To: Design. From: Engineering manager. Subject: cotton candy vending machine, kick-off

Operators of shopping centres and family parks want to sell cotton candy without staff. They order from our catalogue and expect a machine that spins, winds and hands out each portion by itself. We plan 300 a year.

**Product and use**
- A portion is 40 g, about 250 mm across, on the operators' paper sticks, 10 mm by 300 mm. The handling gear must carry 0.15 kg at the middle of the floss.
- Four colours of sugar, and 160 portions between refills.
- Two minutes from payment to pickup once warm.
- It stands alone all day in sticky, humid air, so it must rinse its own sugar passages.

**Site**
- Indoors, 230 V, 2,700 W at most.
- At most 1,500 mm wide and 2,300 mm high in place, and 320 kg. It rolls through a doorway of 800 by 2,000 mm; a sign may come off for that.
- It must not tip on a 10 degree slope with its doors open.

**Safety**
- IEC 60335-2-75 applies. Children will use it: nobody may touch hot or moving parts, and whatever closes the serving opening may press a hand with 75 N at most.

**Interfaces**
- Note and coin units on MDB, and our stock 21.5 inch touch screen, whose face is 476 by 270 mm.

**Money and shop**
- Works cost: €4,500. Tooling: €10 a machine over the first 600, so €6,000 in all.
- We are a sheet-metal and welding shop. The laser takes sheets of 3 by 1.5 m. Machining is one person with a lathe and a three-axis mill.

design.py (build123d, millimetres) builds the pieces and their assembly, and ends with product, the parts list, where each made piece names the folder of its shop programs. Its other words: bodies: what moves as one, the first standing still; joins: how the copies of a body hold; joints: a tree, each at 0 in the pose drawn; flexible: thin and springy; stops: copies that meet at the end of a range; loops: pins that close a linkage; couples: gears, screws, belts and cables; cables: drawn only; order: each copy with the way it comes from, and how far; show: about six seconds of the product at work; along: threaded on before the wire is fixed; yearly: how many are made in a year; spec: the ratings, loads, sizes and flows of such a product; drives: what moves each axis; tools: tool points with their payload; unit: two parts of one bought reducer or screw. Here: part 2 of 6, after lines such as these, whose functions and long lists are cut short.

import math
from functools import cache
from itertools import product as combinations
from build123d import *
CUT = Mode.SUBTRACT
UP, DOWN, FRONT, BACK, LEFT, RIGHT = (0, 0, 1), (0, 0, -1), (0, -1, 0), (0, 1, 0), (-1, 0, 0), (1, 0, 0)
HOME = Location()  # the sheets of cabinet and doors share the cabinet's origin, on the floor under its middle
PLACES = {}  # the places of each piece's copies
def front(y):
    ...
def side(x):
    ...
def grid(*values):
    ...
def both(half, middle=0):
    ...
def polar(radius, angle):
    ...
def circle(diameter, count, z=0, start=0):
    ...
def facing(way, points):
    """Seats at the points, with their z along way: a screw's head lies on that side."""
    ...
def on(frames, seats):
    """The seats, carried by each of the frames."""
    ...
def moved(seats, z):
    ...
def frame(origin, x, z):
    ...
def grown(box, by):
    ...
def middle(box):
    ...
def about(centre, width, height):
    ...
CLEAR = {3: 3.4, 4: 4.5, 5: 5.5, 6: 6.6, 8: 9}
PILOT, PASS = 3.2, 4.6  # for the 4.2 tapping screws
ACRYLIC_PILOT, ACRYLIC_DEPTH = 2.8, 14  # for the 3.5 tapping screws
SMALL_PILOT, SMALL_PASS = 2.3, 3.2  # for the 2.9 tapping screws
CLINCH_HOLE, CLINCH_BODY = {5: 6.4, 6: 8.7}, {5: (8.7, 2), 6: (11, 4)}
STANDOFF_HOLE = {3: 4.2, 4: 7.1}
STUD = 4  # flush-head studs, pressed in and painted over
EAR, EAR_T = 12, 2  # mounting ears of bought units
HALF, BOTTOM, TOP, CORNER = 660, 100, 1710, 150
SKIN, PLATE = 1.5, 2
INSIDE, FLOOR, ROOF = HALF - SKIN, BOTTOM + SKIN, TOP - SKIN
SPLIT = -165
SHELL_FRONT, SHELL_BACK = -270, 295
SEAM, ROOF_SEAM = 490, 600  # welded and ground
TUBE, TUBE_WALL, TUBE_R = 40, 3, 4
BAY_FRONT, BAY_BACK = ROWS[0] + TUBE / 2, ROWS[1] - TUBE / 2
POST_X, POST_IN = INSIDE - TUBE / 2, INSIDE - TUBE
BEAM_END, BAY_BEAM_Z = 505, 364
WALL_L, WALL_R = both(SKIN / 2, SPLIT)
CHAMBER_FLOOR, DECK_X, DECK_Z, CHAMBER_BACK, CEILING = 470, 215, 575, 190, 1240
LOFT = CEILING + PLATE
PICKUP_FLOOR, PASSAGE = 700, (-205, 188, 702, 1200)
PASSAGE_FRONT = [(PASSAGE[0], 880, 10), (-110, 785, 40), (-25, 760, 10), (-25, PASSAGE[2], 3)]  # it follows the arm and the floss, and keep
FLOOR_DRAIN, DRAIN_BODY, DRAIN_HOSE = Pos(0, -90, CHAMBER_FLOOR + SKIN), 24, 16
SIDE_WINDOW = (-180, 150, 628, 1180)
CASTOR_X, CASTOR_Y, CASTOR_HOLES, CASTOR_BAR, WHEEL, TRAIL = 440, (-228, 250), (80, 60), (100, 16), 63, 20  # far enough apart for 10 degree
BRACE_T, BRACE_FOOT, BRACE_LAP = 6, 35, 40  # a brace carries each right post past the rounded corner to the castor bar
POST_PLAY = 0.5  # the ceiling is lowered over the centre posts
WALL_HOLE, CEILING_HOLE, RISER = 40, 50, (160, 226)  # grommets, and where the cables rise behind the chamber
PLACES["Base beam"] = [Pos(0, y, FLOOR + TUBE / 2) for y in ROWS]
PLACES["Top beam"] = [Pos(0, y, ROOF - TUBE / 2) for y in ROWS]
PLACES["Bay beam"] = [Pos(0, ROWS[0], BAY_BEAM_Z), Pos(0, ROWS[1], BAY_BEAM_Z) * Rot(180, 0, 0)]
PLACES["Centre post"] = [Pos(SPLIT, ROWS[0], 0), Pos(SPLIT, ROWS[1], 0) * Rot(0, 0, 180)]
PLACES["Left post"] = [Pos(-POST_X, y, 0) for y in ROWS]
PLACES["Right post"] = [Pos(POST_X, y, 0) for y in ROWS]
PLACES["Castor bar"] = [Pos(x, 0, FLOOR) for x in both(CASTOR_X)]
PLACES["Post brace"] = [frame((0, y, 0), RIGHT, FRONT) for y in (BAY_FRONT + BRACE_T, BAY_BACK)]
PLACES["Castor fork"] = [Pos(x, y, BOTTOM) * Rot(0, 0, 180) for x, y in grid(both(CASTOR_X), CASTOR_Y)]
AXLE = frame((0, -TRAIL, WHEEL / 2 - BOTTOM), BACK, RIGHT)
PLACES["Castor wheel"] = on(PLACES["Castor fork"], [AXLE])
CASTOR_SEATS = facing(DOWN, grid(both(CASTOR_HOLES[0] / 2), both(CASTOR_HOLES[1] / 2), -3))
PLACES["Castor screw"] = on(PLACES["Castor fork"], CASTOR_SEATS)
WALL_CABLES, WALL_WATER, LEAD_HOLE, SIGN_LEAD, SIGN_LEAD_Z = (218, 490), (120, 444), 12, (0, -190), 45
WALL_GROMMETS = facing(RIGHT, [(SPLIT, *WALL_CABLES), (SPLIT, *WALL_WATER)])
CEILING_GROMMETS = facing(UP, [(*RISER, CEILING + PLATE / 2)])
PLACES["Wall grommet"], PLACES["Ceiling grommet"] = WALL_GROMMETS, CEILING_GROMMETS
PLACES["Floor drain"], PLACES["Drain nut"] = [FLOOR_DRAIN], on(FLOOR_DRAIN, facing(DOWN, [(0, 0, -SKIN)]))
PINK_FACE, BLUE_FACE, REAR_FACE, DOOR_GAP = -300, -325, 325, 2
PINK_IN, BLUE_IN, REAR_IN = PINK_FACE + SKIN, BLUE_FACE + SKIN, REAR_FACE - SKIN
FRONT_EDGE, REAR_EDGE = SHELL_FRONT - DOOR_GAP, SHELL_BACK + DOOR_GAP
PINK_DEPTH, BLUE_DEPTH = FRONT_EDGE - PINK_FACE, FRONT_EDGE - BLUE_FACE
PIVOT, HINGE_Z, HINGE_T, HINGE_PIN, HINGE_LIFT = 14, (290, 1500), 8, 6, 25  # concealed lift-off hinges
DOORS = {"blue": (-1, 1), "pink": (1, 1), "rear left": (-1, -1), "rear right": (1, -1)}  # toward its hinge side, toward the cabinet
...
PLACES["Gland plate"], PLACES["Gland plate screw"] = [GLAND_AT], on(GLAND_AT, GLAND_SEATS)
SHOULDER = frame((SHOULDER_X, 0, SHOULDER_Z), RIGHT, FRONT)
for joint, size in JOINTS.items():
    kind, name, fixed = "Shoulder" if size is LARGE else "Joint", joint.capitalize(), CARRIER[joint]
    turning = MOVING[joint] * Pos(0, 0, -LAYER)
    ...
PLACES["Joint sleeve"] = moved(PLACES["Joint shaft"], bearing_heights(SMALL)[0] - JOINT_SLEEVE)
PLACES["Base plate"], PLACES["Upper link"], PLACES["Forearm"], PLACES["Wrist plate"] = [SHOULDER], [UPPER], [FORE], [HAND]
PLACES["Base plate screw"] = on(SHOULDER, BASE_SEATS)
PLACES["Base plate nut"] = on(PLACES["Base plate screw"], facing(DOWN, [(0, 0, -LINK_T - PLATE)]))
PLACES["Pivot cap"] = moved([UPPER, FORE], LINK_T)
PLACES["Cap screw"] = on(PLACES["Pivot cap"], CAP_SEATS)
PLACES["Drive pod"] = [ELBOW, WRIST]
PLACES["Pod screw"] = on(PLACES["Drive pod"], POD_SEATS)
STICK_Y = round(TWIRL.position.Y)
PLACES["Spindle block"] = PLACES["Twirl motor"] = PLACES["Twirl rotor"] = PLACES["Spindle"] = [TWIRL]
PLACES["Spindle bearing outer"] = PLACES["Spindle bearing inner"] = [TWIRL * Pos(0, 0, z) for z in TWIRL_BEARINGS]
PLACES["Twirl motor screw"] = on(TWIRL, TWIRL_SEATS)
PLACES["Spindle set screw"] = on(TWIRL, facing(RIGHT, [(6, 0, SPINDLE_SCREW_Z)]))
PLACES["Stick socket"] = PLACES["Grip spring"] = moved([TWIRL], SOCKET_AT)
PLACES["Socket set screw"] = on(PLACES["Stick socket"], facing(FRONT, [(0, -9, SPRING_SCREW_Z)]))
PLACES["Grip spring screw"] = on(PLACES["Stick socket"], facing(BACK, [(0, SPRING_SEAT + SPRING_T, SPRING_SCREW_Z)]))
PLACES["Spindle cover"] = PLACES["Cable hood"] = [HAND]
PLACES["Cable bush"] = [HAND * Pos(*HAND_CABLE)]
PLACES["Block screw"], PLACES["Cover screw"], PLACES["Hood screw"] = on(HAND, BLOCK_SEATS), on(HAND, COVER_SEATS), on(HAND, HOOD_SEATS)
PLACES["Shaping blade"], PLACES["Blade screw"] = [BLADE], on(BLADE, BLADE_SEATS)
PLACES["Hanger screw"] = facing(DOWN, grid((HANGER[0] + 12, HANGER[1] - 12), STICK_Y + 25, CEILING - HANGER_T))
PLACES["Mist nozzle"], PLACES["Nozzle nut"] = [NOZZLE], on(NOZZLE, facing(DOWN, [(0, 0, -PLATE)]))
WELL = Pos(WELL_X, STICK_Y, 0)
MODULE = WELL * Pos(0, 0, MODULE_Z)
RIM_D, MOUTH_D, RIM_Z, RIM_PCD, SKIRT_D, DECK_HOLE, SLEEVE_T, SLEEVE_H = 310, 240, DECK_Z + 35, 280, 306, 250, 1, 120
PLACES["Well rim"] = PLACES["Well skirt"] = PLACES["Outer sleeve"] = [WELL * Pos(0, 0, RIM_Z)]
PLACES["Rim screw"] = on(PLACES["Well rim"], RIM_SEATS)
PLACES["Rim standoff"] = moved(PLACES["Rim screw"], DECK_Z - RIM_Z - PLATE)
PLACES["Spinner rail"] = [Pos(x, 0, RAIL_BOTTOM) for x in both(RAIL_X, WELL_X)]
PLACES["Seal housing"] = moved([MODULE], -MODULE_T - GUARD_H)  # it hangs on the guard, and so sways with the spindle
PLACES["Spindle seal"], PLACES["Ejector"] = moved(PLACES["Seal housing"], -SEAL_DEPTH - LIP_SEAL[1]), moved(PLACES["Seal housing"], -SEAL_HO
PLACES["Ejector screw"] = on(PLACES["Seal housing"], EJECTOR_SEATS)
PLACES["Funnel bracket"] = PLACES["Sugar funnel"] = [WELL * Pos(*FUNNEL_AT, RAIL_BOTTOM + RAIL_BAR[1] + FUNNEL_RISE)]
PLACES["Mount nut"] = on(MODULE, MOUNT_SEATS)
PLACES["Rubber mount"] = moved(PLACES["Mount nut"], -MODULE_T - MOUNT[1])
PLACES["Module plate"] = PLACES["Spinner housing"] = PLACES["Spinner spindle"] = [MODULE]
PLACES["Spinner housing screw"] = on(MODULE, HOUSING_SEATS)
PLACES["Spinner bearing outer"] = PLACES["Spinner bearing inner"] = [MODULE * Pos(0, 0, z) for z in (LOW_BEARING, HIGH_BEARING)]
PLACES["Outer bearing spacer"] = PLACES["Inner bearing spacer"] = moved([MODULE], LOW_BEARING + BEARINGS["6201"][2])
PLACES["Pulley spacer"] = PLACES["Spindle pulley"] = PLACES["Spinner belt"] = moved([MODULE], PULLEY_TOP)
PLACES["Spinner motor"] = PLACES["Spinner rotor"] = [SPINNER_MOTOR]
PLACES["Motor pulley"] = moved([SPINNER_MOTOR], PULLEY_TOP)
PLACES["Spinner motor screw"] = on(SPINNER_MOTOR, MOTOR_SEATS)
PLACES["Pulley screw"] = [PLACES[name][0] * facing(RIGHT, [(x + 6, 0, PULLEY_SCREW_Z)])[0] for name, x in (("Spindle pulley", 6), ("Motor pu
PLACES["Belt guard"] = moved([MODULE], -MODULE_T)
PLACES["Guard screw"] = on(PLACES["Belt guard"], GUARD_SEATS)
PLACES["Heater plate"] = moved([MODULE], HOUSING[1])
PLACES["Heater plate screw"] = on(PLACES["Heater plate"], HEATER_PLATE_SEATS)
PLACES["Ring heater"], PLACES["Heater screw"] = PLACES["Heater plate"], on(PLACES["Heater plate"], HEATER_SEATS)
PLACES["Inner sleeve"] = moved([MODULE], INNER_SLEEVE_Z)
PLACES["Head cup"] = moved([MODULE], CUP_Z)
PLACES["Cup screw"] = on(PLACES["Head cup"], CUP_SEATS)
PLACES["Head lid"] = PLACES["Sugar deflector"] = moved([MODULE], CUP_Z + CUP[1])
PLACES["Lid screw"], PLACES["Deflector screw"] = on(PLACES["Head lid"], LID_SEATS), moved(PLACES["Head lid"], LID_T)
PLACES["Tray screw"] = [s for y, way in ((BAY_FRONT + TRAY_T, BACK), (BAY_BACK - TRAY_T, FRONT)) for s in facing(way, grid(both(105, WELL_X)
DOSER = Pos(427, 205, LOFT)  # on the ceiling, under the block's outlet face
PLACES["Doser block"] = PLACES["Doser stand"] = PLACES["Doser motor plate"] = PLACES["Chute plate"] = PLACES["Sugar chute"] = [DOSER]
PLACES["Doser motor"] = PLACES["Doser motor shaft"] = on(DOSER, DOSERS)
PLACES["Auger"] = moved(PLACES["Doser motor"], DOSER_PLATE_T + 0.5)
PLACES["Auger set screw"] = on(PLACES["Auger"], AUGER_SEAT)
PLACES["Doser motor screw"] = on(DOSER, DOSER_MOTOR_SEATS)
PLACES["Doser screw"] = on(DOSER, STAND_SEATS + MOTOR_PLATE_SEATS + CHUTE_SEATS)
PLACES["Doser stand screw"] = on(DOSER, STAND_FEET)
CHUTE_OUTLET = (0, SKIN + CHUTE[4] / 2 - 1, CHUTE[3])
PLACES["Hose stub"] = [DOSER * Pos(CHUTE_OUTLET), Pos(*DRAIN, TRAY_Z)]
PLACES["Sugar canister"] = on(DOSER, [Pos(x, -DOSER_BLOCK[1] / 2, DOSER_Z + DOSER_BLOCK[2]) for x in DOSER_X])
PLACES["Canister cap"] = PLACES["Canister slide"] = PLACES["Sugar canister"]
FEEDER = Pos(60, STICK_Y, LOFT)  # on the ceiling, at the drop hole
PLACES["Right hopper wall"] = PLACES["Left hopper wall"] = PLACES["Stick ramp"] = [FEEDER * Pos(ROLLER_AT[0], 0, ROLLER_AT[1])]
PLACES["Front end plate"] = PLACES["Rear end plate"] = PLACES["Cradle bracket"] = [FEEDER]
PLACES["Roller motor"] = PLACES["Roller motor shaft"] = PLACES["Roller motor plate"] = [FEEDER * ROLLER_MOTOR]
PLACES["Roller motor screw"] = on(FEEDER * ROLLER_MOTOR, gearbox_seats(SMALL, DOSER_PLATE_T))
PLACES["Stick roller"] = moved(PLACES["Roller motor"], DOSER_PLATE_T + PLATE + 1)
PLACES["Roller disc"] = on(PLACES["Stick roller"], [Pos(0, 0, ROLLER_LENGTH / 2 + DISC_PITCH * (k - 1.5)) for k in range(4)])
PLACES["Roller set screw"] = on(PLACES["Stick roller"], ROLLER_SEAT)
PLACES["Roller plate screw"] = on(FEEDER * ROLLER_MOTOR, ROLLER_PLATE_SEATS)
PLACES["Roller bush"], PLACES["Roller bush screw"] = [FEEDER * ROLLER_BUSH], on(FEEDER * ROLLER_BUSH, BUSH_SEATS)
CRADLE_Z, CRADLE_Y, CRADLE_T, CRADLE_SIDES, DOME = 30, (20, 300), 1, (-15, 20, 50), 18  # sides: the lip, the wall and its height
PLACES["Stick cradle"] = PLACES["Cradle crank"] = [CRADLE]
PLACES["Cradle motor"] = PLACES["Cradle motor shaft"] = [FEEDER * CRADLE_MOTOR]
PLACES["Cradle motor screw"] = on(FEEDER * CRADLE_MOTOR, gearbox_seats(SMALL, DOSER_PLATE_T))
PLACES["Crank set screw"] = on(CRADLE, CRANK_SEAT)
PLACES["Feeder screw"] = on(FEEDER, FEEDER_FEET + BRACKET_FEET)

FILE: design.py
GUIDE, GUIDE_MOUTH, GUIDE_NECK, DROP_HOLE = (60, 5, 62, 13), (16, 12), 14, 2 * DOME + 0.5  # guide: flange, its thickness, height, bore; mouth: diameter, depth
PLACES["Stick guide"] = moved([FEEDER], -PLATE)
GUIDE_SEATS = facing(DOWN, circle(48, 2, -GUIDE[1], 45))  # on the diagonal, where their tips clear the hopper's foot
GUIDE_SENSOR = facing(FRONT, [(0, GUIDE[3] / 2 + 0.5, 8 - GUIDE[2])])
PLACES["Stick guide screw"], PLACES["Stick sensor"] = on(PLACES["Stick guide"], GUIDE_SEATS), on(PLACES["Stick guide"], GUIDE_SENSOR)
PLACES["Stick sensor nut"] = on(PLACES["Stick guide"], facing(BACK, [(0, GUIDE_NECK, 8 - GUIDE[2])]))

# ---------------------------------------------------------------- air, water and electrics
PLENUM, PLENUM_DEPTH, FILTER_T, BLOWER = (445, 619, 800, 1200), 30, 8, (160, 148, 110)  # blower: flange, screw circle, inlet
REAR_WALL = CHAMBER_BACK + SKIN
EXHAUST, EXHAUST_Y = grown(PLENUM, -2), REAR_WALL + PLENUM_DEPTH  # a duct leads the blowers' wet air past the electrics to the rear door's slots
EXHAUST_DEPTH, BLOWER_LEAD = REAR_IN - SEAL_GAP - EXHAUST_Y, 54
PLACES["Blower"] = [frame((middle(PLENUM)[0], EXHAUST_Y + SKIN, z), LEFT, BACK) for z in both(100, middle(PLENUM)[1])]
PLACES["Exhaust seal"] = [HOME]
PLACES["Exhaust grommet"] = facing(LEFT, [(EXHAUST[0] + SKIN / 2, at.position.Y + BLOWER_LEAD, at.position.Z) for at in PLACES["Blower"]])
BLOWER_SEATS = facing(UP, circle(BLOWER[1], 4, EAR_T, 45))
PLACES["Blower screw"] = on(PLACES["Blower"], BLOWER_SEATS)
PLACES["Floss filter"] = [frame((middle(PLENUM)[0], CHAMBER_BACK, middle(PLENUM)[1]), RIGHT, FRONT)]  # on the chamber's side, where it comes off by hand
FILTER_SEATS = facing(UP, grid(0, both((PLENUM[3] - PLENUM[2]) / 2 + EAR), EAR_T))
PLACES["Filter nut"] = on(PLACES["Floss filter"], FILTER_SEATS)
PLACES["Filter stud"] = moved(PLACES["Filter nut"], -EAR_T - SKIN)
FAN_AT, FAN, FAN_SEATS = (150, 910), (120, 25), facing(DOWN, grid(both(52.5), both(52.5), -SKIN))
PLACES["Door fan"] = [frame((FAN_AT[0], REAR_IN, FAN_AT[1]), RIGHT, FRONT)]
PLACES["Fan screw"] = on(PLACES["Door fan"], FAN_SEATS)
FAN_GUARD_SEATS = moved([seat * Rot(180, 0, 0) for seat in FAN_SEATS], FAN[1] + 2 * SKIN)
PLACES["Fan guard"], PLACES["Fan guard screw"] = PLACES["Door fan"], on(PLACES["Door fan"], FAN_GUARD_SEATS)
PANEL, PANEL_RISE, PANEL_FOOT = (-90, 410, 612, 1208), 14, 22
PANEL_Y = REAR_WALL + PANEL_RISE
PLACES["Panel nut"] = facing(BACK, grid((-60, 160, 380), REAR_WALL + SKIN, (PANEL[2] - 13, PANEL[3] + 13)))
PLACES["Panel stud"] = moved(PLACES["Panel nut"], -2 * SKIN)
SHELF, SHELF_RISE = (-125, 125, -170, 130), 14
SHELF_Z = FLOOR + SHELF_RISE
PLACES["Shelf nut"] = facing(UP, grid(both(100), (SHELF[2] - 13, SHELF[3] + 13), FLOOR + SKIN))
PLACES["Shelf stud"] = moved(PLACES["Shelf nut"], -2 * SKIN)
BREAKER_BOX, BREAKER_H = (330, 590, -208, -106), 100
DUCT_X, DUCT_Z, DUCT_PITCH = both(132, RISER[0]), (640, 830, 990), 20


def panel(x, z, way=UP):
    return frame((x, PANEL_Y, z), way, BACK)


def breaker_face(x, z):
    return frame((x, BREAKER_BOX[2], LOFT + z), RIGHT, FRONT)


def left_side(y, z):
    return frame((-HALF, y, z), UP, LEFT)


UNITS = {
    "Terminal strip": (150, 24, 20, [panel(290, 1186, LEFT)]),
    "Earth bar": (36, 22, 9, [panel(112, 1186, LEFT)]),
    "Mains filter": (70, 36, 30, [panel(30, 1184, LEFT)]),
    "Drive supply": (124, 225, 41, [panel(DUCT_X[1], 1085, DOWN)]),
    "Light supply": (115, 215, 30, [panel(DUCT_X[0], 1085)]),
    "Relay module": (90, 90, 22, [panel(358, 910)]),
    "Heater driver": (100, 58, 80, [panel(280, 910)]),
    "Contactor": (78, 45, 70, [panel(222, 910)]),
    "Stepper driver": (118, 34, 70, [panel(x, 735) for x in (-42, -2, 38, 78)]),
    "Arm socket": (50, 22, 30, [panel(-76, 751)]),
    "Spinner driver": (118, 76, 34, [panel(DUCT_X[1], 735)]),
    "Fuse block": (100, 40, 32, [panel(x, 735) for x in (118, *both(80, DUCT_X[1]))]),
    "Long duct": (520, 30, 40, [panel(RISER[0], 910)]),
    "Duct": (196, 30, 40, [panel(x, z, LEFT) for x, z in grid(DUCT_X, DUCT_Z)]),
    "Air pump": (170, 84, 115, [Pos(-15, -124, SHELF_Z)]),
    "Water pump": (90, 50, 55, [Pos(-55, 60, SHELF_Z)]),
    "Water valve": (72, 30, 55, [Pos(60, 90, SHELF_Z)]),
    "Humidifier": (90, 80, 110, [Pos(75, -20, SHELF_Z) * Rot(0, 0, 90)]),
    "Chamber lamp": (200, 50, 20, [frame((200, 60, CEILING), RIGHT, DOWN)]),
    "Climate sensor": (46, 26, 16, [frame((510, 120, CEILING), RIGHT, DOWN)]),
    "Pickup sensor": (40, 22, 16, [frame((-450, STICK_Y, CEILING), RIGHT, DOWN)]),
    "Spinner socket": (50, 26, 30, [MODULE * Pos(-62, 150, 0) * Rot(0, 0, 90)]),
}
FLUSH_UNITS = {  # bought units that pass through a cut-out: length, width, depth, places
    "Breaker": (54, 46, 65, [breaker_face(374, 52)]),
    "Service display": (80, 60, 35, [breaker_face(532, 52)]),
    "Stop button": (40, 40, 45, [left_side(-160, 1400)]),
    "Mains inlet": (62, 30, 45, [left_side(200, 600)]),
}


def ear_seats(name):
    return facing(UP, grid(both((UNITS | FLUSH_UNITS)[name][0] / 2 + EAR / 2 + 1), 0, EAR_T))


def unit_seats(*names):
    return [s for name in names for s in on(PLACES[name], ear_seats(name))]


PLACES |= {name: unit[3] for name, unit in (UNITS | FLUSH_UNITS).items()}
PANEL_UNITS, SHELF_UNITS, CEILING_UNITS = list(UNITS)[:14], list(UNITS)[14:18], list(UNITS)[18:21]
BREAKER_UNITS, SIDE_UNITS = list(FLUSH_UNITS)[:2], list(FLUSH_UNITS)[2:]
PLACES["Panel screw"], PLACES["Pump screw"], PLACES["Lamp screw"] = unit_seats(*PANEL_UNITS), unit_seats(*SHELF_UNITS), unit_seats(*CEILING_UNITS)
PLACES["Breaker screw"], PLACES["Inlet screw"], PLACES["Spinner socket screw"] = unit_seats(*BREAKER_UNITS), unit_seats(*SIDE_UNITS), unit_seats("Spinner socket")
PLACES["Breaker box screw"] = facing(UP, grid((BREAKER_BOX[0] + 30, BREAKER_BOX[1] - 30), (BREAKER_BOX[2] - 14, BREAKER_BOX[3] + 14), LOFT + SKIN))
BOARD, BOARD_T, BOARD_RISE = (160, 100), 2, 6.5
BOARD_SEATS = facing(UP, grid(both(BOARD[0] / 2 - 5), both(BOARD[1] / 2 - 5), BOARD_T))
PLACES["Controller board"] = moved([panel(DUCT_X[0], 910, LEFT)], BOARD_RISE)
PLACES["Board screw"] = on(PLACES["Controller board"], BOARD_SEATS)
PLACES["Board standoff"] = moved(PLACES["Board screw"], -BOARD_T - BOARD_RISE - SKIN)
CLEAN_TANK, WASTE_TANK, WASTE_NECKS = (200, 330, 325), (230, 330, 120), ((57, -46), (-80, -80))
PLACES["Clean tank"], PLACES["Waste tank"] = [Pos(-288, 70, FLOOR)], [Pos(273, -10, FLOOR)]
SUGAR_HOSE = (DOSER * Pos(CHUTE_OUTLET)).position
CEILING_WAYS = {"sugar": (SUGAR_HOSE.X, SUGAR_HOSE.Y, 28), "lamp": (230, 60, 12), "climate": (510, 120, 12), "pickup": (-450, STICK_Y, 12),
                "stick": (120, -5, LEAD_HOLE), "water": (638, 220, LEAD_HOLE), "mist": (500, -72, LEAD_HOLE)}  # x, y, diameter
PLACES["Lead grommet"] = facing(UP, [(*CEILING_WAYS[name][:2], CEILING + PLATE / 2) for name in ("stick", "water", "mist")])
PLACES["Roof grommet"], PLACES["Conduit grommet"] = facing(UP, [(*SIGN_LEAD, ROOF + SKIN / 2)]), facing(RIGHT, [(BOX_X + PLATE / 2, *BOX_CONDUIT)])
EARTH_STUDS = {"pink": ((585, PINK_IN, 1100), BACK), "blue": ((-595, BLUE_IN, 640), BACK), "rear left": ((-585, REAR_IN, 700), FRONT), "rear right": ((585, REAR_IN, 760), FRONT),
               "cabinet": ((300, REAR_WALL, 578), BACK), "panel": ((396, PANEL_Y, 1186), BACK), "breaker box": ((570, -135, LOFT + BREAKER_H), UP)}
PLACES["Earth washer"] = [facing(way, [at])[0] for at, way in EARTH_STUDS.values()]
PLACES["Earth stud"], PLACES["Earth nut"] = moved(PLACES["Earth washer"], -SKIN), moved(PLACES["Earth washer"], 0.5)


# ================================================================ sketches and features
def corner_points(corners):
    """Where each corner's rounding begins, its middle and its end. A corner is (x, y), (x, y, radius) or (x, y, -chamfer)."""
    result = []
    for k, corner in enumerate(corners):
        p, r = Vector(*corner[:2]), corner[2] if len(corner) > 2 else 0
        if not r:
            result.append((p, None, p))
            continue
        a, b = ((Vector(*corners[(k + s) % len(corners)][:2]) - p).normalized() for s in (-1, 1))
        half = math.radians(a.get_angle(b)) / 2
        back = r / math.tan(half) if r > 0 else -r
        result.append((p + a * back, p + (a + b).normalized() * r * (1 / math.sin(half) - 1) if r > 0 else None, p + b * back))
    return result


def outline(corners):
    """The face inside the corners."""
    points, edges = corner_points(corners), []
    for (start, mid, end), following in zip(points, points[1:] + points[:1]):
        if (end - start).length > 1e-6:
            edges.append(Edge.make_three_point_arc(start, mid, end) if mid is not None else Edge.make_line(start, end))
        if (following[0] - end).length > 1e-6:
            edges.append(Edge.make_line(end, following[0]))
    return Face(Wire(edges))


def rect(box, r=0):
    return [(box[0], box[2], r), (box[1], box[2], r), (box[1], box[3], r), (box[0], box[3], r)]


def centred(width, height, r=0, at=(0, 0)):
    return rect(about(at, width, height), r)


def disc(d, at=(0, 0)):
    return Face(Wire(Edge.make_circle(d / 2, Plane((*at, 0)))))


def hexagon(flats):
    return [polar(flats / math.sqrt(3), 60 * k) for k in range(6)]


def shifted(before, corner, after, by_before, by_after):
    """The corner, once the lines that meet there have moved to their left."""
    a, b = (Vector(*corner[:2]) - Vector(*before[:2])).normalized(), (Vector(*after[:2]) - Vector(*corner[:2])).normalized()
    turn = a.cross(b).Z
    p = Vector(*corner[:2]) + ((b * by_before - a * by_after) / turn if abs(turn) > 1e-9 else Vector(-a.Y, a.X) * by_before)
    return p.X, p.Y, turn


def folded(path, t, r=None):
    """The section of a sheet that lies left of the path; inside radius r, or a corner's own."""
    near, far = [], []
    for k, corner in enumerate(path):
        if 0 < k < len(path) - 1:
            x, y, turn = shifted(path[k - 1], corner, path[k + 1], t, t)
            inner = corner[2] if len(corner) > 2 else r or t
            near.append((*corner[:2], inner + t * (turn > 0)))
            far.append((x, y, inner + t * (turn < 0)))
        else:
            way = (Vector(*path[max(k, 1)][:2]) - Vector(*path[max(k, 1) - 1][:2])).normalized()
            near.append(corner)
            far.append((corner[0] - way.Y * t, corner[1] + way.X * t))
    return near + far[::-1]


def slab(sketches, z0, z1, plane=Plane.XY, mode=Mode.ADD):
    """Extrudes a sketch, or a list of them, from z0 to z1 over the plane."""
    many = sketches if isinstance(sketches, list) and not isinstance(sketches[0], tuple) else [sketches]
    faces = [plane.offset(z0) * (s if isinstance(s, Face) else outline(s)) for s in many]
    extrude(faces, amount=abs(z1 - z0), dir=plane.z_dir * math.copysign(1, z1 - z0), mode=mode)


def rod(d, z0, z1, at=(0, 0), plane=Plane.XY, mode=Mode.ADD):
    slab(disc(d, at), z0, z1, plane, mode)


def turned(profile, mode=Mode.ADD):
    """Revolves (radius, z) corners about z."""
    revolve(Plane.XZ * outline(profile), Axis.Z, mode=mode)


def holes(seats, d, depth=8, above=3, mode=CUT):
    with Locations(*moved(seats, -depth)):
        Cylinder(d / 2, depth + above, align=(Align.CENTER, Align.CENTER, Align.MIN), mode=mode)


def blind(seats, d, depth, start=0, tap=False):
    """Drilled holes with their point; a tapped one is drilled 2 deeper at its core size."""
    core = d - PITCH[d] if tap else d
    end = start + depth + 2 * tap
    profile = [(0, -start), (d / 2, -start), (d / 2, -start - depth), *([(core / 2, -start - depth), (core / 2, -end)] if tap else []), (0, -end - core * 0.3)]
    tool = Solid.revolve(Plane.XZ * outline(profile), 360, Axis.Z)
    with Locations(*seats):
        add(tool, mode=CUT)


def countersunk(seats, d, depth=LINK_T):
    head = 2.24 * d / 2
    tool = Solid.revolve(Plane.XZ * outline([(0, 0), (head, 0), (CLEAR[d] / 2, CLEAR[d] / 2 - head), (CLEAR[d] / 2, -depth), (0, -depth)]), 360, Axis.Z)
    with Locations(*seats):
        add(tool, mode=CUT)


def flange(plane, a, b, t, height, way=1):
    """Folds a flange up (way 1) or down from the sheet on the plane, along a to b; the sheet lies left of that line."""
    start, end = plane.from_local_coords(Vector(a)), plane.from_local_coords(Vector(b))
    along = (end - start).normalized()
    out = along.cross(plane.z_dir)
    section = Plane(start, x_dir=out, z_dir=out.cross(plane.z_dir * way))
    extrude(section * outline(folded([(0, 0), (2 * t, 0), (2 * t, height)], t)), amount=(end - start).length, dir=along)


def tray(plane, corners, t, heights, way=1, relief=0):
    """A sheet with a flange of the given height on each edge; the corners are its outside, anticlockwise."""
    n, inner = len(corners), []
    for k, corner in enumerate(corners):
        x, y, _ = shifted(corners[k - 1], corner, corners[(k + 1) % n], 2 * t * bool(heights[k - 1]), 2 * t * bool(heights[k]))
        inner.append((x, y, max(corner[2] - 2 * t, 0) if len(corner) > 2 else 0))
    slab(inner, 0, t * way, plane)
    points = corner_points(inner)
    for k, height in enumerate(heights):
        if height:
            a, b = points[k][2], points[(k + 1) % n][0]
            flange(plane, a + (b - a).normalized() * relief, b + (a - b).normalized() * relief, t, height, way)


def slots(centres, length, width, upright=False):
    return [centred(*((width, length) if upright else (length, width)), width / 2, at) for at in centres]


def plain(sketches, z0, z1, cut=None):
    """A piece of one thickness."""
    with BuildPart() as p:
        slab(sketches, z0, z1)
        if cut:
            slab(cut, z0, z1, mode=CUT)
    return p.part


def ring(outer, inner, z0, z1, edge=0):
    with BuildPart() as p:
        turned(rect((inner / 2, outer / 2, z0, z1), -edge))
    return p.part


# ================================================================ standard parts
PITCH = {3: 0.5, 4: 0.7, 5: 0.8, 6: 1, 8: 1.25, 24: 2}
FLATS, NUT_H = {4: 7, 5: 8, 6: 10, 8: 13}, {"ISO4032": {4: 3.2}, "ISO7040": {5: 4.7, 6: 5.2}, "ISO4035": {5: 2.5, 8: 4}}
HEADS = {  # head diameter, height, key
    "ISO4762": {3: (5.5, 3, 2.5), 4: (7, 4, 3), 5: (8.5, 5, 4), 8: (13, 8, 6)},
    "ISO7380": {3: (5.7, 1.65, 2), 4: (7.6, 2.2, 2.5), 5: (9.5, 2.75, 3), 6: (10.5, 3.3, 4)},
    "ISO10642": {3: (6.72, 1.86, 2), 5: (11.2, 3.1, 3)},
    "ISO4026": {3: (3, 0, 1.5), 4: (4, 0, 2)},
    "ISO4017": {4: (7, 2.8, 0), 5: (8, 3.5, 0)},
}


@cache
def standard(name):
    """A screw, nut, stud or pin by its standard's name."""
    kind, size = name.split()
    d, length = [*map(float, size.lstrip("M").split("x")), 0][:2]
    r = d / 2
    shank = [(0, -length), (r, -length, -0.12 * d)]
    with BuildPart() as p:
        if kind == "TAPPING":
            turned([(0, -length), (0.1 * d, -length), (r, 0.8 * d - length), (r, 0), (0.95 * d, 0), (0.95 * d, 0.83 * d, -0.33 * d), (0, 0.83 * d)])
            slab([centred(d, d / 5), centred(d / 5, d)], 0.45 * d, d, mode=CUT)
        elif kind == "ISO4017":
            turned([*shank, (r, 0), (0, 0)])
            slab(hexagon(HEADS[kind][d][0]), 0, HEADS[kind][d][1])
        elif kind in HEADS:
            head, h, key = HEADS[kind][d]
            top = {"ISO4762": [(r, 0), (head / 2, 0), (head / 2, h, -0.08 * d), (0, h)], "ISO7380": [(r, 0), (head / 2, 0), (0.45 * head, 0.4 * h), (0.22 * head, h), (0, h)],
                   "ISO10642": [(r, -h), (head / 2, 0), (0, 0)], "ISO4026": [(r, 0), (0, 0)]}[kind]
            turned(shank + top)
            slab(hexagon(key), top[-1][1] - 0.4 * d, top[-1][1], mode=CUT)
        elif kind in NUT_H:
            slab(hexagon(FLATS[d]), 0, NUT_H[kind][d])
            if kind == "ISO7040":
                rod(0.9 * FLATS[d], 0, NUT_H[kind][d] + 0.3 * d)
            rod(d, 0, 2 * d, mode=CUT)
        elif kind == "CLINCH":
            (body, h), neck = CLINCH_BODY[d], CLINCH_HOLE[d] / 2
            turned([(r, -0.9), (neck, -0.9), (neck, 0), (body / 2, 0), (body / 2, h), (r, h)])
        elif kind == "STANDOFF":
            turned(rect((r, STANDOFF_HOLE[d] / 2, 0, length)))
        elif kind == "FOOT":
            turned([(0, -length), (0.42 * d, -length), (r, 0), (0, 0)])
        elif kind == "DIN466":
            turned([(r, 0), (d, 0), (d, 1.3 * d), (2 * d, 1.3 * d), (2 * d, 2.3 * d), (r, 2.3 * d)])
        elif kind == "DIN9021":
            turned(rect((r + 0.15, 1.5 * d, 0, 1)))
        else:
            turned([(0, 0), (r, 0, -0.2 * (kind != "STUD")), (r, length, -0.2), (0, length)])
    return p.part


def bearing_inner(size):
    bore, _, width, land = BEARINGS[size]
    return ring(land, bore, 0, width, 0.2)


def bearing_outer(size):
    _, outside, width, land = BEARINGS[size]
    return ring(outside, land + 0.5, 0, width, 0.2)


# ================================================================ cabinet
def tube(plane, start, end):
    slab(centred(TUBE, TUBE, TUBE_R), start, end, plane)
    slab(centred(TUBE - 2 * TUBE_WALL, TUBE - 2 * TUBE_WALL, TUBE_R - TUBE_WALL), start, end, plane, CUT)


def sawn_tube(plane, start, end, seats=()):
    with BuildPart() as p:
        tube(plane, start, end)
        if seats:
            holes(seats, 4)
    return p.part


BAY_BEAM_HOLES = facing(BACK, grid([s.position.X for s in PLACES["Tray screw"][:2]], TUBE / 2, 0))
POST_HOLES = moved(on(SWITCHES, SWITCH_SEATS), -3)


def make_base_beam():
    return sawn_tube(Plane.YZ, *both(CASTOR_X - CASTOR_BAR[0] / 2))


def make_top_beam():
    return sawn_tube(Plane.YZ, -BEAM_END, POST_IN)


def make_bay_beam():
    return sawn_tube(Plane.YZ, SPLIT + TUBE / 2, POST_IN, BAY_BEAM_HOLES)


def make_centre_post():
    return sawn_tube(Plane.XY, FLOOR + TUBE, ROOF - TUBE, POST_HOLES)


def make_left_post():
    return sawn_tube(Plane.XY, ARC_LOW, ARC_HIGH)


def make_right_post():
    return sawn_tube(Plane.XY, ARC_LOW, ROOF - 2)


def make_post_brace():
    """It stands on the castor bar and laps the post's side, clear of the drip tray's way."""
    toe, sole, (inner, outer) = CASTOR_X + CASTOR_BAR[0] / 2, FLOOR + CASTOR_BAR[1], both(TUBE / 2 - TUBE_R, POST_X)
    return plain([(toe - BRACE_FOOT, sole), (toe, sole), (outer, ARC_LOW, 10), (outer, ARC_LOW + BRACE_LAP, 3), (inner, ARC_LOW + BRACE_LAP, 3), (inner, ARC_LOW, 10)], 0, BRACE_T)

def make_door_stiffener():
    width, depth, wall = STIFFENER
    return plain(centred(width, depth, TUBE_R), *STIFFENER_Z, centred(width - 2 * wall, depth - 2 * wall, TUBE_R - wall))


CASTOR_BAR_HOLES = on([Pos(0, y, 0) for y in CASTOR_Y], moved(CASTOR_SEATS, -3))


def make_castor_bar():
    with BuildPart() as p:
        slab(rect((*both(CASTOR_BAR[0] / 2), SHELL_FRONT + 1, SHELL_BACK - 1)), 0, CASTOR_BAR[1])
        holes(CASTOR_BAR_HOLES, 8, CASTOR_BAR[1])
        holes(STAY_TAPS, 5, CASTOR_BAR[1])
    return p.part


def cut_outs(*names):
    for name in names:
        for at in PLACES[name]:
            slab(centred(FLUSH_UNITS[name][0] + 1, FLUSH_UNITS[name][1] + 1, 0.5), -3, 1, Plane(at), CUT)


def make_floor():
    with BuildPart() as p:
        slab(rect((-SEAM, SEAM, SHELL_FRONT, SHELL_BACK)), BOTTOM, FLOOR)
        slab(slots(grid(range(-126, 380, 14), 200), 60, 8, True), BOTTOM, FLOOR, mode=CUT)  # air inlet for the well
        holes(PLACES["Castor screw"], CLEAR[8])
        holes(PLACES["Shelf stud"], STUD)
    return p.part


def make_roof():
    with BuildPart() as p:
        slab(rect((-SEAM, ROOF_SEAM, SHELL_FRONT, SHELL_BACK)), ROOF, TOP)
        holes(PLACES["Sign foot nut"], CLINCH_HOLE[6])
        rod(LEAD_HOLE, ROOF, TOP, SIGN_LEAD, mode=CUT)
    return p.part


def make_left_shell():
    path = [(-SEAM, TOP), (-HALF, TOP, CORNER - SKIN), (-HALF, BOTTOM, CORNER - SKIN), (-SEAM, BOTTOM)]
    with BuildPart() as p:
        slab(folded(path, SKIN), 0, SHELL_BACK - SHELL_FRONT, front(SHELL_BACK))
        cut_outs(*SIDE_UNITS)
        holes(PLACES["Inlet screw"], PILOT)
    return p.part


LIGHT_BOX_LEAD = (180, 1380)


def make_right_shell():
    path = [(SEAM, BOTTOM), (HALF, BOTTOM, CORNER - SKIN), (HALF, TOP), (ROOF_SEAM, TOP)]
    with BuildPart() as p:
        slab(folded(path, SKIN), 0, SHELL_BACK - SHELL_FRONT, front(SHELL_BACK))
        slab([rect(SIDE_WINDOW, 3), disc(12, LIGHT_BOX_LEAD)], 0, SKIN, side(INSIDE), CUT)
        holes(PLACES["Light box screw"], PASS)
        holes(PLACES["Side window stud"], STUD)
    return p.part


def make_partition():
    y0, y1, sill, lintel = PASSAGE
    passage = [*PASSAGE_FRONT, (-1, sill, 3), (-1, BOX_TOP + 2, 3), (y1, BOX_TOP + 2, 10), (y1, lintel, 10), (y0, lintel, 10)]
    with BuildPart() as p:
        slab(rect((BAY_FRONT, BAY_BACK, FLOOR, CEILING)), 0, SKIN, side(WALL_L))
        slab(passage, 0, SKIN, side(WALL_L), CUT)
        holes(WALL_GROMMETS, WALL_HOLE)
    return p.part


def post_notches(z0, z1, centre_play=0):
    columns = [((-HALF, -POST_IN), 0), (both(TUBE / 2, SPLIT), centre_play), ((POST_IN, HALF), 0)]
    slab([rect(grown((*x, *y), play)) for x, play in columns for y in ((SHELL_FRONT, BAY_FRONT), (BAY_BACK, SHELL_BACK))], z0, z1, mode=CUT)


def make_ceiling():
    with BuildPart() as p:
        slab(rect((-INSIDE, INSIDE, SHELL_FRONT + 1, SHELL_BACK - 1)), CEILING, LOFT)
        slab(rect((*PINK_SILL, PINK_SILL_Y, 0)), CEILING, LOFT)
        slab(rect((BLUE_SILL[0], HATCH[1], BLUE_IN + RAIL[0] + DOOR_GAP, 0)), CEILING, LOFT)  # the hatch rises in front of this edge
        slab(rect((*BLUE_SILL, BRACKET_Y + 2 * PLATE, 0)), CEILING, LOFT)
        post_notches(CEILING, LOFT, POST_PLAY)
        slab([disc(d, at) for *at, d in CEILING_WAYS.values()], CEILING, LOFT, mode=CUT)
        holes(CEILING_GROMMETS, CEILING_HOLE)
        holes([FEEDER], DROP_HOLE)
        holes([s for name in ("Hanger screw", "Lamp screw", "Stick guide screw", "Feeder screw", "Doser stand screw", "Breaker box screw") for s in PLACES[name]], PILOT)
    return p.part


def liner_path(left, right):
    return [(left, CHAMBER_FLOOR), (DECK_X, CHAMBER_FLOOR), (DECK_X, DECK_Z), (right, DECK_Z)]


def make_chamber_liner():
    """Its seams, and those of the walls that stand on it, are closed with food-grade sealant."""
    with BuildPart() as p:
        slab(folded(liner_path(WALL_R, INSIDE), SKIN), 0, CHAMBER_BACK - BAY_FRONT, front(CHAMBER_BACK))
        slab(folded(liner_path(*PINK_SILL), SKIN), 0, BAY_FRONT - PINK_SILL_Y, front(BAY_FRONT))
        holes([WELL * Pos(0, 0, DECK_Z)], DECK_HOLE)
        holes(PLACES["Rim standoff"], STANDOFF_HOLE[4])
        holes([FLOOR_DRAIN], DRAIN_BODY + 0.5)
    return p.part


def make_floor_drain():
    r, spigot = DRAIN_BODY / 2, DRAIN_HOSE / 2
    with BuildPart() as p:
        turned([(0, 0.5), (spigot - 2, 0.5), (spigot - 2, -26), (spigot, -26), (spigot, -12), (r, -12), (r, 0), (20, 0), (20, 0.5), (r, 2), (0, 2)])
        holes(facing(UP, circle(7, 4)), 3)
    return p.part


def make_drain_nut():
    return plain(hexagon(32), 0, 7, disc(DRAIN_BODY))


def edge_seal(path, t, edge):
    """A sponge bulb that grips the front edge of a sheet, which lies left of the path."""
    bulb, grip, wall = EDGE_SEAL
    with BuildPart() as p:
        slab(folded(path, t + wall, t), -grip, bulb, front(edge))
        slab(folded(path[::-1], wall, t), -grip, bulb, front(edge))
        slab(folded(path, t), -grip, 0, front(edge), CUT)
    return p.part


def make_chamber_back():
    shape = [(WALL_R, CHAMBER_FLOOR), (DECK_X, CHAMBER_FLOOR), (DECK_X, DECK_Z - 10), (INSIDE, DECK_Z - 10), (INSIDE, CEILING), (WALL_R, CEILING)]
    x, z = middle(PLENUM)
    with BuildPart() as p:
        slab(shape, 0, SKIN, front(REAR_WALL))
        slab(slots(grid([x + 16 * k for k in range(-4, 5)], both(95, z)), 160, 8, True), 0, SKIN, front(REAR_WALL), CUT)  # exhaust
        slab(centred(66, 100, 5, (SHOULDER_X, SHOULDER_Z)), 0, SKIN, front(REAR_WALL), CUT)  # for the shoulder drive and the arm's cables
        holes(PLACES["Panel stud"] + PLACES["Filter stud"] + PLACES["Earth stud"][4:5], STUD)
    return p.part


def make_pickup_liner():
    path = [(SHELL_FRONT + 1, PICKUP_FLOOR), (CHAMBER_BACK, PICKUP_FLOOR), (CHAMBER_BACK, CEILING)]
    with BuildPart() as p:
        slab(folded(path, SKIN), 0, INSIDE + WALL_L, side(-INSIDE))
        slab(rect((*BLUE_SILL, BLUE_SILL_Y, 0)), PICKUP_FLOOR, PICKUP_FLOOR + SKIN)
        post_notches(PICKUP_FLOOR, PICKUP_FLOOR + SKIN)
    return p.part


def make_base_box():
    depth = BOX_X - WALL_R
    with BuildPart() as p:
        tray(side(BOX_X), rect((0, CHAMBER_BACK, CHAMBER_FLOOR + SKIN, BOX_TOP)), PLATE, (0, 0, depth, depth), -1)
        slab(centred(LARGE["housing"] + 1, LARGE["housing"] + 1, -14), -PLATE, 0, Plane(SHOULDER), CUT)
        slab(centred(9, 20, 4, (0, LARGE["sensor"] - 4)), -PLATE, 0, Plane(SHOULDER), CUT)
        holes(PLACES["Base plate nut"], CLINCH_HOLE[5])
        slab(centred(*PLUG_WAY, 3), -PLATE, 0, Plane(GLAND_AT), CUT)
        holes(PLACES["Gland plate screw"], PILOT)
    return p.part


def make_gland_plate():
    with BuildPart() as p:
        slab(centred(*GLAND_PLATE, 4), 0, PLATE)
        rod(CONDUIT + 6, 0, PLATE, mode=CUT)
        holes(GLAND_SEATS, PASS)
    return p.part


def make_plenum():
    with BuildPart() as p:
        tray(front(EXHAUST_Y), rect(PLENUM), SKIN, [PLENUM_DEPTH] * 4)
        holes(PLACES["Blower"], BLOWER[2])
        holes(PLACES["Blower screw"], PILOT)
    return p.part


def make_exhaust_duct():
    """Its four corners are welded tight; they are drawn open."""
    with BuildPart() as p:
        tray(front(EXHAUST_Y), rect(EXHAUST), SKIN, [EXHAUST_DEPTH] * 4, -1)
        holes(PLACES["Blower"], BLOWER[2])
        holes(PLACES["Blower screw"], PASS)
        holes(PLACES["Exhaust grommet"], LEAD_HOLE)
    return p.part


def make_exhaust_seal():
    (bulb, grip, wall), edge = EDGE_SEAL, front(EXHAUST_Y + EXHAUST_DEPTH)
    with BuildPart() as p:
        slab(rect(grown(EXHAUST, SKIN), 4), -bulb, grip, edge)
        slab(rect(grown(EXHAUST, -SKIN - wall)), -bulb, grip, edge, CUT)
        slab(Face(outline(rect(EXHAUST)).outer_wire(), [outline(rect(grown(EXHAUST, -SKIN))).outer_wire()]), 0, grip, edge, CUT)
    return p.part


def make_castor_fork():
    cheek = [(-26, -20), (-TRAIL - 13, WHEEL / 2 - BOTTOM - 10, 8), (-TRAIL + 13, WHEEL / 2 - BOTTOM - 10, 8), (28, -34), (28, -20)]
    with BuildPart() as p:
        slab(centred(CASTOR_HOLES[0] + 20, CASTOR_HOLES[1] + 20, 8), -3, 0)
        holes(CASTOR_SEATS, CLEAR[8])
        turned([(0, -3), (29, -3), (29, -12), (33, -14), (33, -24, 3), (0, -24)])
        for x in (-19, 16):
            slab(cheek, x, x + 3, Plane.YZ)
        rod(8, -23, 23, plane=Plane(AXLE))
        slab(folded([(-62, -30), (-45, -30), (-30, -23)], 2), -14, 14, Plane.YZ)  # brake pedal
    return p.part


def make_castor_wheel():
    with BuildPart() as p:
        turned([(4.1, -15.5), (10, -15.5), (12, -13), (WHEEL / 2, -14, 5), (WHEEL / 2, 14, 5), (12, 13), (10, 15.5), (4.1, 15.5)])
    return p.part


def grommet(name):
    hole, sheet = GROMMETS[name][:2]
    r, t = hole / 2, sheet / 2
    with BuildPart() as p:
        turned([(r - 3, -t - 2), (1.05 * r, -t - 2), (1.05 * r, -t), (r, -t), (r, t), (r + 3, t), (r + 3, t + 2), (r - 3, t + 2)])
    return p.part


# ================================================================ doors
def door(face, edge, hinge_side):
    """A door's skin and flanges; its round corners are closed by welded strips."""
    split = SPLIT + hinge_side * DOOR_GAP / 2
    shape = [(split, BOTTOM), (HALF, BOTTOM, CORNER), (HALF, TOP), (split, TOP)] if hinge_side > 0 else [(-HALF, BOTTOM, CORNER), (split, BOTTOM), (split, TOP), (-HALF, TOP, CORNER)]
    tray(front(face), shape, SKIN, [abs(edge - face)] * 4, 1 if face > 0 else -1)
    holes([DOOR_EYES[list(DOORS.values()).index((hinge_side, 1 if face < 0 else -1))]], CLEAR[5], SKIN)
    if hinge_side > 0:  # clears the roof as the door swings
        slab(rect((HALF - 10, HALF, *both(4, edge))), ROOF, TOP, mode=CUT)


def lock_holes(at):
    slab(centred(LOCK_BODY[0] + 1, LOCK_BODY[1] + 1, 2), -SKIN, 0, Plane(at), CUT)
    holes(on(at, LOCK_SEATS), CLEAR[4])


WINDOW_LEAD, HATCH_LEAD = (WINDOW[1] - 40, WINDOW[2] - WINDOW_LEDS), (middle(HATCH)[0] - 80, HATCH[2] - HATCH_LEDS)


def make_pink_door():
    openings = [rect(WINDOW, 3), rect(grown(SCREEN, 0.5), 2), centred(62, 80, 3, middle(BLANK)), centred(CARD_MOUTH[0] + 4, CARD_MOUTH[1] + 4, 2, CARD_SLOT),
                disc(SPEAKER_HOLE, SPEAKER), disc(EMBLEM_D, EMBLEM), disc(8, WINDOW_LEAD)]
    with BuildPart() as p:
        door(PINK_FACE, FRONT_EDGE, 1)
        slab(openings, 0, SKIN, front(PINK_IN), CUT)
        holes(PLACES["Window screw"], PASS)
        holes(PLACES["Card reader screw"], SMALL_PASS)
        holes(PLACES["Speaker screw"] + PLACES["Blanking nut"], CLEAR[4])
        holes(PLACES["Screen stud"] + PLACES["Earth stud"][:1], STUD)
    return p.part


def make_blue_door():
    openings = [rect(HATCH, 3), centred(NOTE_BEZEL[0] + 1, NOTE_BEZEL[1] + 1, 2, NOTE), centred(COIN_BODY[0] + 1, COIN_BODY[1] + 1, 0.5, COIN), disc(8, HATCH_LEAD)]
    with BuildPart() as p:
        door(BLUE_FACE, FRONT_EDGE, -1)
        slab(openings, 0, SKIN, front(BLUE_IN), CUT)
        lock_holes(LOCKS[0])
        holes(PLACES["Hatch frame screw"], PASS)
        holes(PLACES["Coin acceptor nut"], CLEAR[4])
        holes(PLACES["Payment stud"] + PLACES["Hatch drive stud"] + PLACES["Hatch rail stud"] + PLACES["Earth stud"][1:2], STUD)
    return p.part


def make_rear_left_door():
    with BuildPart() as p:
        door(REAR_FACE, REAR_EDGE, -1)
        slab(slots(grid(-380, range(220, 320, 20)), 200, 6), 0, SKIN, front(REAR_FACE), CUT)
        lock_holes(LOCKS[1])
        holes(PLACES["Earth stud"][2:3], STUD)
    return p.part


def make_rear_right_door():
    vents = slots(grid(middle(PLENUM)[0], range(PLENUM[2] + 20, PLENUM[3], 20)), 150, 6) + slots(grid(200, range(220, 320, 20)), 200, 6)
    vents += [slots([(FAN_AT[0], FAN_AT[1] + z)], 2 * round(math.sqrt(56 ** 2 - z ** 2)), 6)[0] for z in range(-45, 46, 10)]
    with BuildPart() as p:
        door(REAR_FACE, REAR_EDGE, 1)
        slab(vents, 0, SKIN, front(REAR_FACE), CUT)
        lock_holes(LOCKS[2])
        holes(PLACES["Fan screw"], PASS)
        holes(PLACES["Earth stud"][3:4], STUD)
    return p.part


def corner_strip(depth):
    return plain(folded([(CORNER, 0), (CORNER, CORNER), (0, CORNER)], 2 * SKIN, CORNER - 2 * SKIN), 0, depth)


def make_blue_corner_strip():
    return corner_strip(BLUE_DEPTH)


def make_pink_corner_strip():
    return corner_strip(PINK_DEPTH)

def make_hinge_arm():
    post = PIVOT - SKIN - TUBE
    return plain([(8, -8, 8), (8, 8, 8), (post, 8, 3), (post, 62), (-45, 62, 3), (-45, -8, 12)], -HINGE_T / 2, HINGE_T / 2, disc(HINGE_PIN))


def hinge_lug(depth, gusset):
    wall, skin = PIVOT - SKIN, PIVOT + SKIN - depth
    return plain([(-9 - gusset, skin), (wall, skin, -2.5), (wall, 9), (-9, 9, 8), (-9 - gusset, skin + 5)], -HINGE_T / 2, HINGE_T / 2, disc(HINGE_PIN + 0.4))


def make_hinge_lug():
    return hinge_lug(PINK_DEPTH, 40)


def make_deep_hinge_lug():
    return hinge_lug(BLUE_DEPTH, 0.5)


def make_hinge_pin():
    r = HINGE_PIN / 2
    with BuildPart() as p:
        turned([(0, -HINGE_T), (r + 0.015, -HINGE_T, -0.4), (r + 0.015, 0), (5, 0), (5, PIN_COLLAR), (r, PIN_COLLAR), (r, 16, -1), (0, 16)])
    return p.part


def make_lock_keeper():
    return plain(centred(*KEEPER[:2], 2), 0, KEEPER[2])


def make_switch_striker():
    return plain(centred(*STRIKER[:2]), *both(STRIKER[2] / 2))


def make_lift_stop():
    return plain(centred(*LIFT_STOP[:2]), 0, LIFT_STOP[2])


def make_stay_eye():
    return ring(12, 5.3, 0, EYE_T)


def make_door_tongue():
    return plain(centred(*TONGUE, 3), 0, PLATE)


def make_lock_cam():
    """Its flag meets the keeper first, with a ramp on the door's side; the hole for a rod's pin is used in the front lock."""
    half, (ramp, angle), t = KEEPER[1] / 2, CAM_RAMP, KEEPER[2]
    with BuildPart() as p:
        slab([(-half, -half, 10), (CAM_LENGTH, -half, 8), (CAM_LENGTH, half + ramp, 4), (half, half + ramp, 10), (-half, half, 10)], 0, t)
        slab([(half, t), (half + ramp, t - ramp * math.tan(math.radians(angle))), (half + ramp, t)], CAM_LENGTH - CAM_FLAG, CAM_LENGTH, Plane.YZ, CUT)
        slab([centred(CAM_SQUARE + 0.1, CAM_SQUARE + 0.1), disc(CAM_PIN, (CAM_THROW, CAM_THROW))], 0, t, mode=CUT)
    return p.part


def make_cam_pin():
    r, tip = CAM_PIN / 2, PLACES["Cam pin"][0].position.Y - ROD_Y + ROD_T / 2 + ROD_LAP
    with BuildPart() as p:
        turned([(0, -KEEPER[2]), (r + 0.015, -KEEPER[2], -0.4), (r + 0.015, 0), (r + 2, 0), (r + 2, PIN_COLLAR), (r, PIN_COLLAR), (r, tip, -1), (0, tip)])
    return p.part


def make_lock_rod():
    """Its fork rides on the cam's pin; finger and tip rise through the guides, and the tip has a ramp like the cam's."""
    (left, right), (near, far), (ramp, angle) = both(ROD_WIDTH / 2, ROD_TIP_X), both(ROD_WIDTH / 2, ROD_X), CAM_RAMP
    mouth, root = (SPLIT - LOCK_OFF + x for x in FORK[:2])
    (low, high), (under, over) = (both(height / 2, LOCK_Z + CAM_THROW) for height in (FORK[2], CAM_PIN + ROD_PLAY[1]))
    finger = ROD_GUIDE_Z[0] + 2 * ROD_T + ROD_TRAVEL
    fork = [(mouth, high, 2), (mouth, over, 1), (root, over, 3), (root, under, 3), (mouth, under, 1), (mouth, low, 2), (far, low, 6)]
    tip = [(far, ROD_JOG[0], 20), (right, ROD_JOG[1], 20), (right, ROD_TIP - ramp / 2), (right - 2, ROD_TIP), (left + 2, ROD_TIP), (left, ROD_TIP - ramp / 2), (left, ROD_JOG[1], 20), (near, ROD_JOG[0], 20)]
    with BuildPart() as p:
        slab([*fork, *tip, (near, high, 3), (right, high, 1), (right, finger, 2), (left, finger, 2), (left, high, 1)], 0, ROD_T)
        slab([(ROD_TIP - ramp, ROD_T), (ROD_TIP, ROD_T - ramp * math.tan(math.radians(angle))), (ROD_TIP, ROD_T)], left, right, Plane.YZ, CUT)
    return p.part


def make_rod_guide():
    """Its foot is welded to the door's skin and flange; turned round, it is the keeper."""
    (width, reach, foot), skin, wall = ROD_GUIDE, BLUE_IN - ROD_Y, BLUE_FLANGE - ROD_TIP_X
    shape = [(-width / 2, skin), (wall, skin, -2.5), (wall, skin + foot), (width / 2, -reach, 3), (width / 2, reach, 3), (-width / 2, reach, 3)]
    return plain(shape, 0, ROD_T, centred(ROD_WIDTH + ROD_PLAY[0], ROD_T + ROD_PLAY[1]))


def lock_case(reach):
    with BuildPart() as p:
        slab(centred(44, 95, 4), 0, 8)
        chamfer(p.edges().group_by(Axis.Z)[-1], 2)
        slab(centred(22, 72, 4), 8, 11)  # the pop-out handle, pushed in
        slab(centred(*LOCK_BODY, 2), -24, 0)
        rod(22, 1 - reach, -24)
        holes(LOCK_SEATS, 4, SKIN, 8, Mode.ADD)
        rod(14.1, -reach, 11, mode=CUT)
        rod(17.1, 9, 11, mode=CUT)
    return p.part


def lock_plug(reach):
    with BuildPart() as p:
        turned([(0, -reach), (7, -reach), (7, 9), (8.5, 9), (8.5, 12), (0, 12)])
        slab(centred(CAM_SQUARE, CAM_SQUARE), 0.2 - reach - KEEPER[2], -reach)
        rod(5, -reach - KEEPER[2], 9 - reach, mode=CUT)
        slab(centred(2, 9), 8, 12, mode=CUT)
    return p.part


def make_door_switch():
    with BuildPart() as p:
        slab(centred(19, 34, 2), 0, 3)
        slab(centred(19, 14), 3, 10)
        rod(6, 10, POST_FRONT - FRONT_EDGE)  # the plunger, pressed in with 2 to spare
        holes(SWITCH_SEATS, PASS)
    return p.part


# ================================================================ windows, lights and devices on the doors
def pane(box):
    return about((0, 0), box[1] - box[0], box[3] - box[2])


def glass(box):
    return plain(rect(grown(pane(box), GLASS_LAP), 3), 0, GLASS_T)


def gasket(box):
    return plain(rect(grown(pane(box), GLASS_LAP), 3), 0, GASKET_T, rect(grown(pane(box), 2)))


def z_strip(length, lip, web, foot, rise, seats):
    with BuildPart() as p:
        slab(folded([(lip, rise), (web, rise), (web, 0), (foot, 0)], STRIP_T), -length / 2, length / 2, Plane.YZ)
        holes(seats, PASS)
    return p.part


def make_glazing_strip():
    return z_strip(LONG_STRIP, 2, GLASS_LAP + 1, STRIP_FOOT, GASKET_T + GLASS_T, strip_seats(LONG_STRIP))


def make_short_glazing_strip():
    return z_strip(SHORT_STRIP, 2, GLASS_LAP + 1, STRIP_FOOT, GASKET_T + GLASS_T, strip_seats(SHORT_STRIP))


def make_screen_bracket():
    return z_strip(40, -10, 1, 23, SCREEN_RIM, BRACKET_SEAT)


def band(box, offset, width):
    return Face(outline(rect(grown(box, offset + width / 2), 14 + width / 2)).outer_wire(), [outline(rect(grown(box, offset - width / 2), 14 - width / 2)).outer_wire()])


def light_frame(outside, opening, leds, seats):
    with BuildPart() as p:
        slab(rect(outside, FRAME_R), 0, FRAME_T)
        slab(rect(opening, 4), 0, FRAME_T, mode=CUT)
        slab(band(opening, leds, LED_GROOVE[0]), 0, LED_GROOVE[1], mode=CUT)
        holes(seats, ACRYLIC_PILOT, FRAME_T + 5)
    return p.part


def make_window_light_frame():
    return light_frame(WINDOW_FRAME, WINDOW, WINDOW_LEDS, on(pink(0, 0).inverse(), PLACES["Window screw"]))


def make_hatch_light_frame():
    return light_frame(HATCH_FRAME, HATCH, HATCH_LEDS, on(blue(0, 0).inverse(), PLACES["Hatch frame screw"]))


def led_strip(opening, leds):
    return plain(band(opening, leds, LED_GROOVE[0] - 2), LED_GROOVE[1] - 2, LED_GROOVE[1])


def make_window_bezel():
    return plain(rect(grown(WINDOW_FRAME, -GLOW), FRAME_R - GLOW), 0, BEZEL_T, [rect(grown(WINDOW, GLOW), 4), *slots(SLITS, *SLIT)])


def make_hatch_bezel():
    return plain(rect(grown(HATCH_FRAME, -GLOW), FRAME_R - GLOW), 0, BEZEL_T, rect(grown(HATCH, GLOW), 4))


def make_touch_screen():
    with BuildPart() as p:
        slab(rect(pane(SCREEN), 2), -SKIN, 0)
        slab(rect(grown(pane(SCREEN), SCREEN_CASE)), -SKIN - SCREEN_RIM, -SKIN)
        slab(rect(pane(SCREEN), 5), -30, -SKIN - SCREEN_RIM)
        slab(centred(200, 140, 5), -45, -30)  # the sales computer
    return p.part


def make_blanking_plate():
    with BuildPart() as p:
        slab(rect(pane(BLANK), 3), 0, SKIN)
        holes(BLANK_SEATS, STUD)
    return p.part


def make_card_bezel():
    length, width, t = CARD_BEZEL
    with BuildPart() as p:
        slab(centred(length, width, width / 2), 0, t)
        fillet(p.edges().group_by(Axis.Z)[-1], 4)
        slab(centred(*CARD_MOUTH, 2), 0, t, mode=CUT)
        holes(CARD_SEATS, SMALL_PILOT, SKIN + EAR_T + t - 1.4)
    return p.part


def make_card_reader():
    with BuildPart() as p:
        slab(centred(98, 30, 3), -SKIN - EAR_T, -SKIN)
        slab(centred(70, 30, 2), -85, -SKIN)
        slab(centred(CARD_MOUTH[0], 2), -70, 0, mode=CUT)
        holes(CARD_SEATS, SMALL_PASS)
    return p.part


def make_speaker_grille():
    with BuildPart() as p:
        rod(SPEAKER_D, 0, SKIN)
        slab([disc(3, (x, y)) for n in range(1, 5) for x, y, _ in circle(15 * n, 6 * n)], 0, SKIN, mode=CUT)
        holes(SPEAKER_SEATS, CLEAR[4])
    return p.part


def make_speaker():
    with BuildPart() as p:
        turned([(0, -14), (32, -SKIN), (48, -SKIN), (48, -6.5), (34, -6.5), (22, -22), (26, -22), (26, -38), (0, -38)])
        holes(SPEAKER_SEATS, 4)
    return p.part


def make_emblem_flower():
    with BuildPart() as p:
        slab([disc(2 * PETAL_AT), *(disc(2 * PETAL, polar(PETAL_AT, 90 + 72 * k)) for k in range(5))], 0, SKIN)
        rod(EMBLEM_EYE, 0, SKIN, mode=CUT)
    return p.part


def make_emblem_diffuser():
    return plain(disc(EMBLEM_D + 28), 0, DIFFUSER_T)


def make_emblem_lamp():
    return plain(disc(EMBLEM_D + 18), -8, 0)
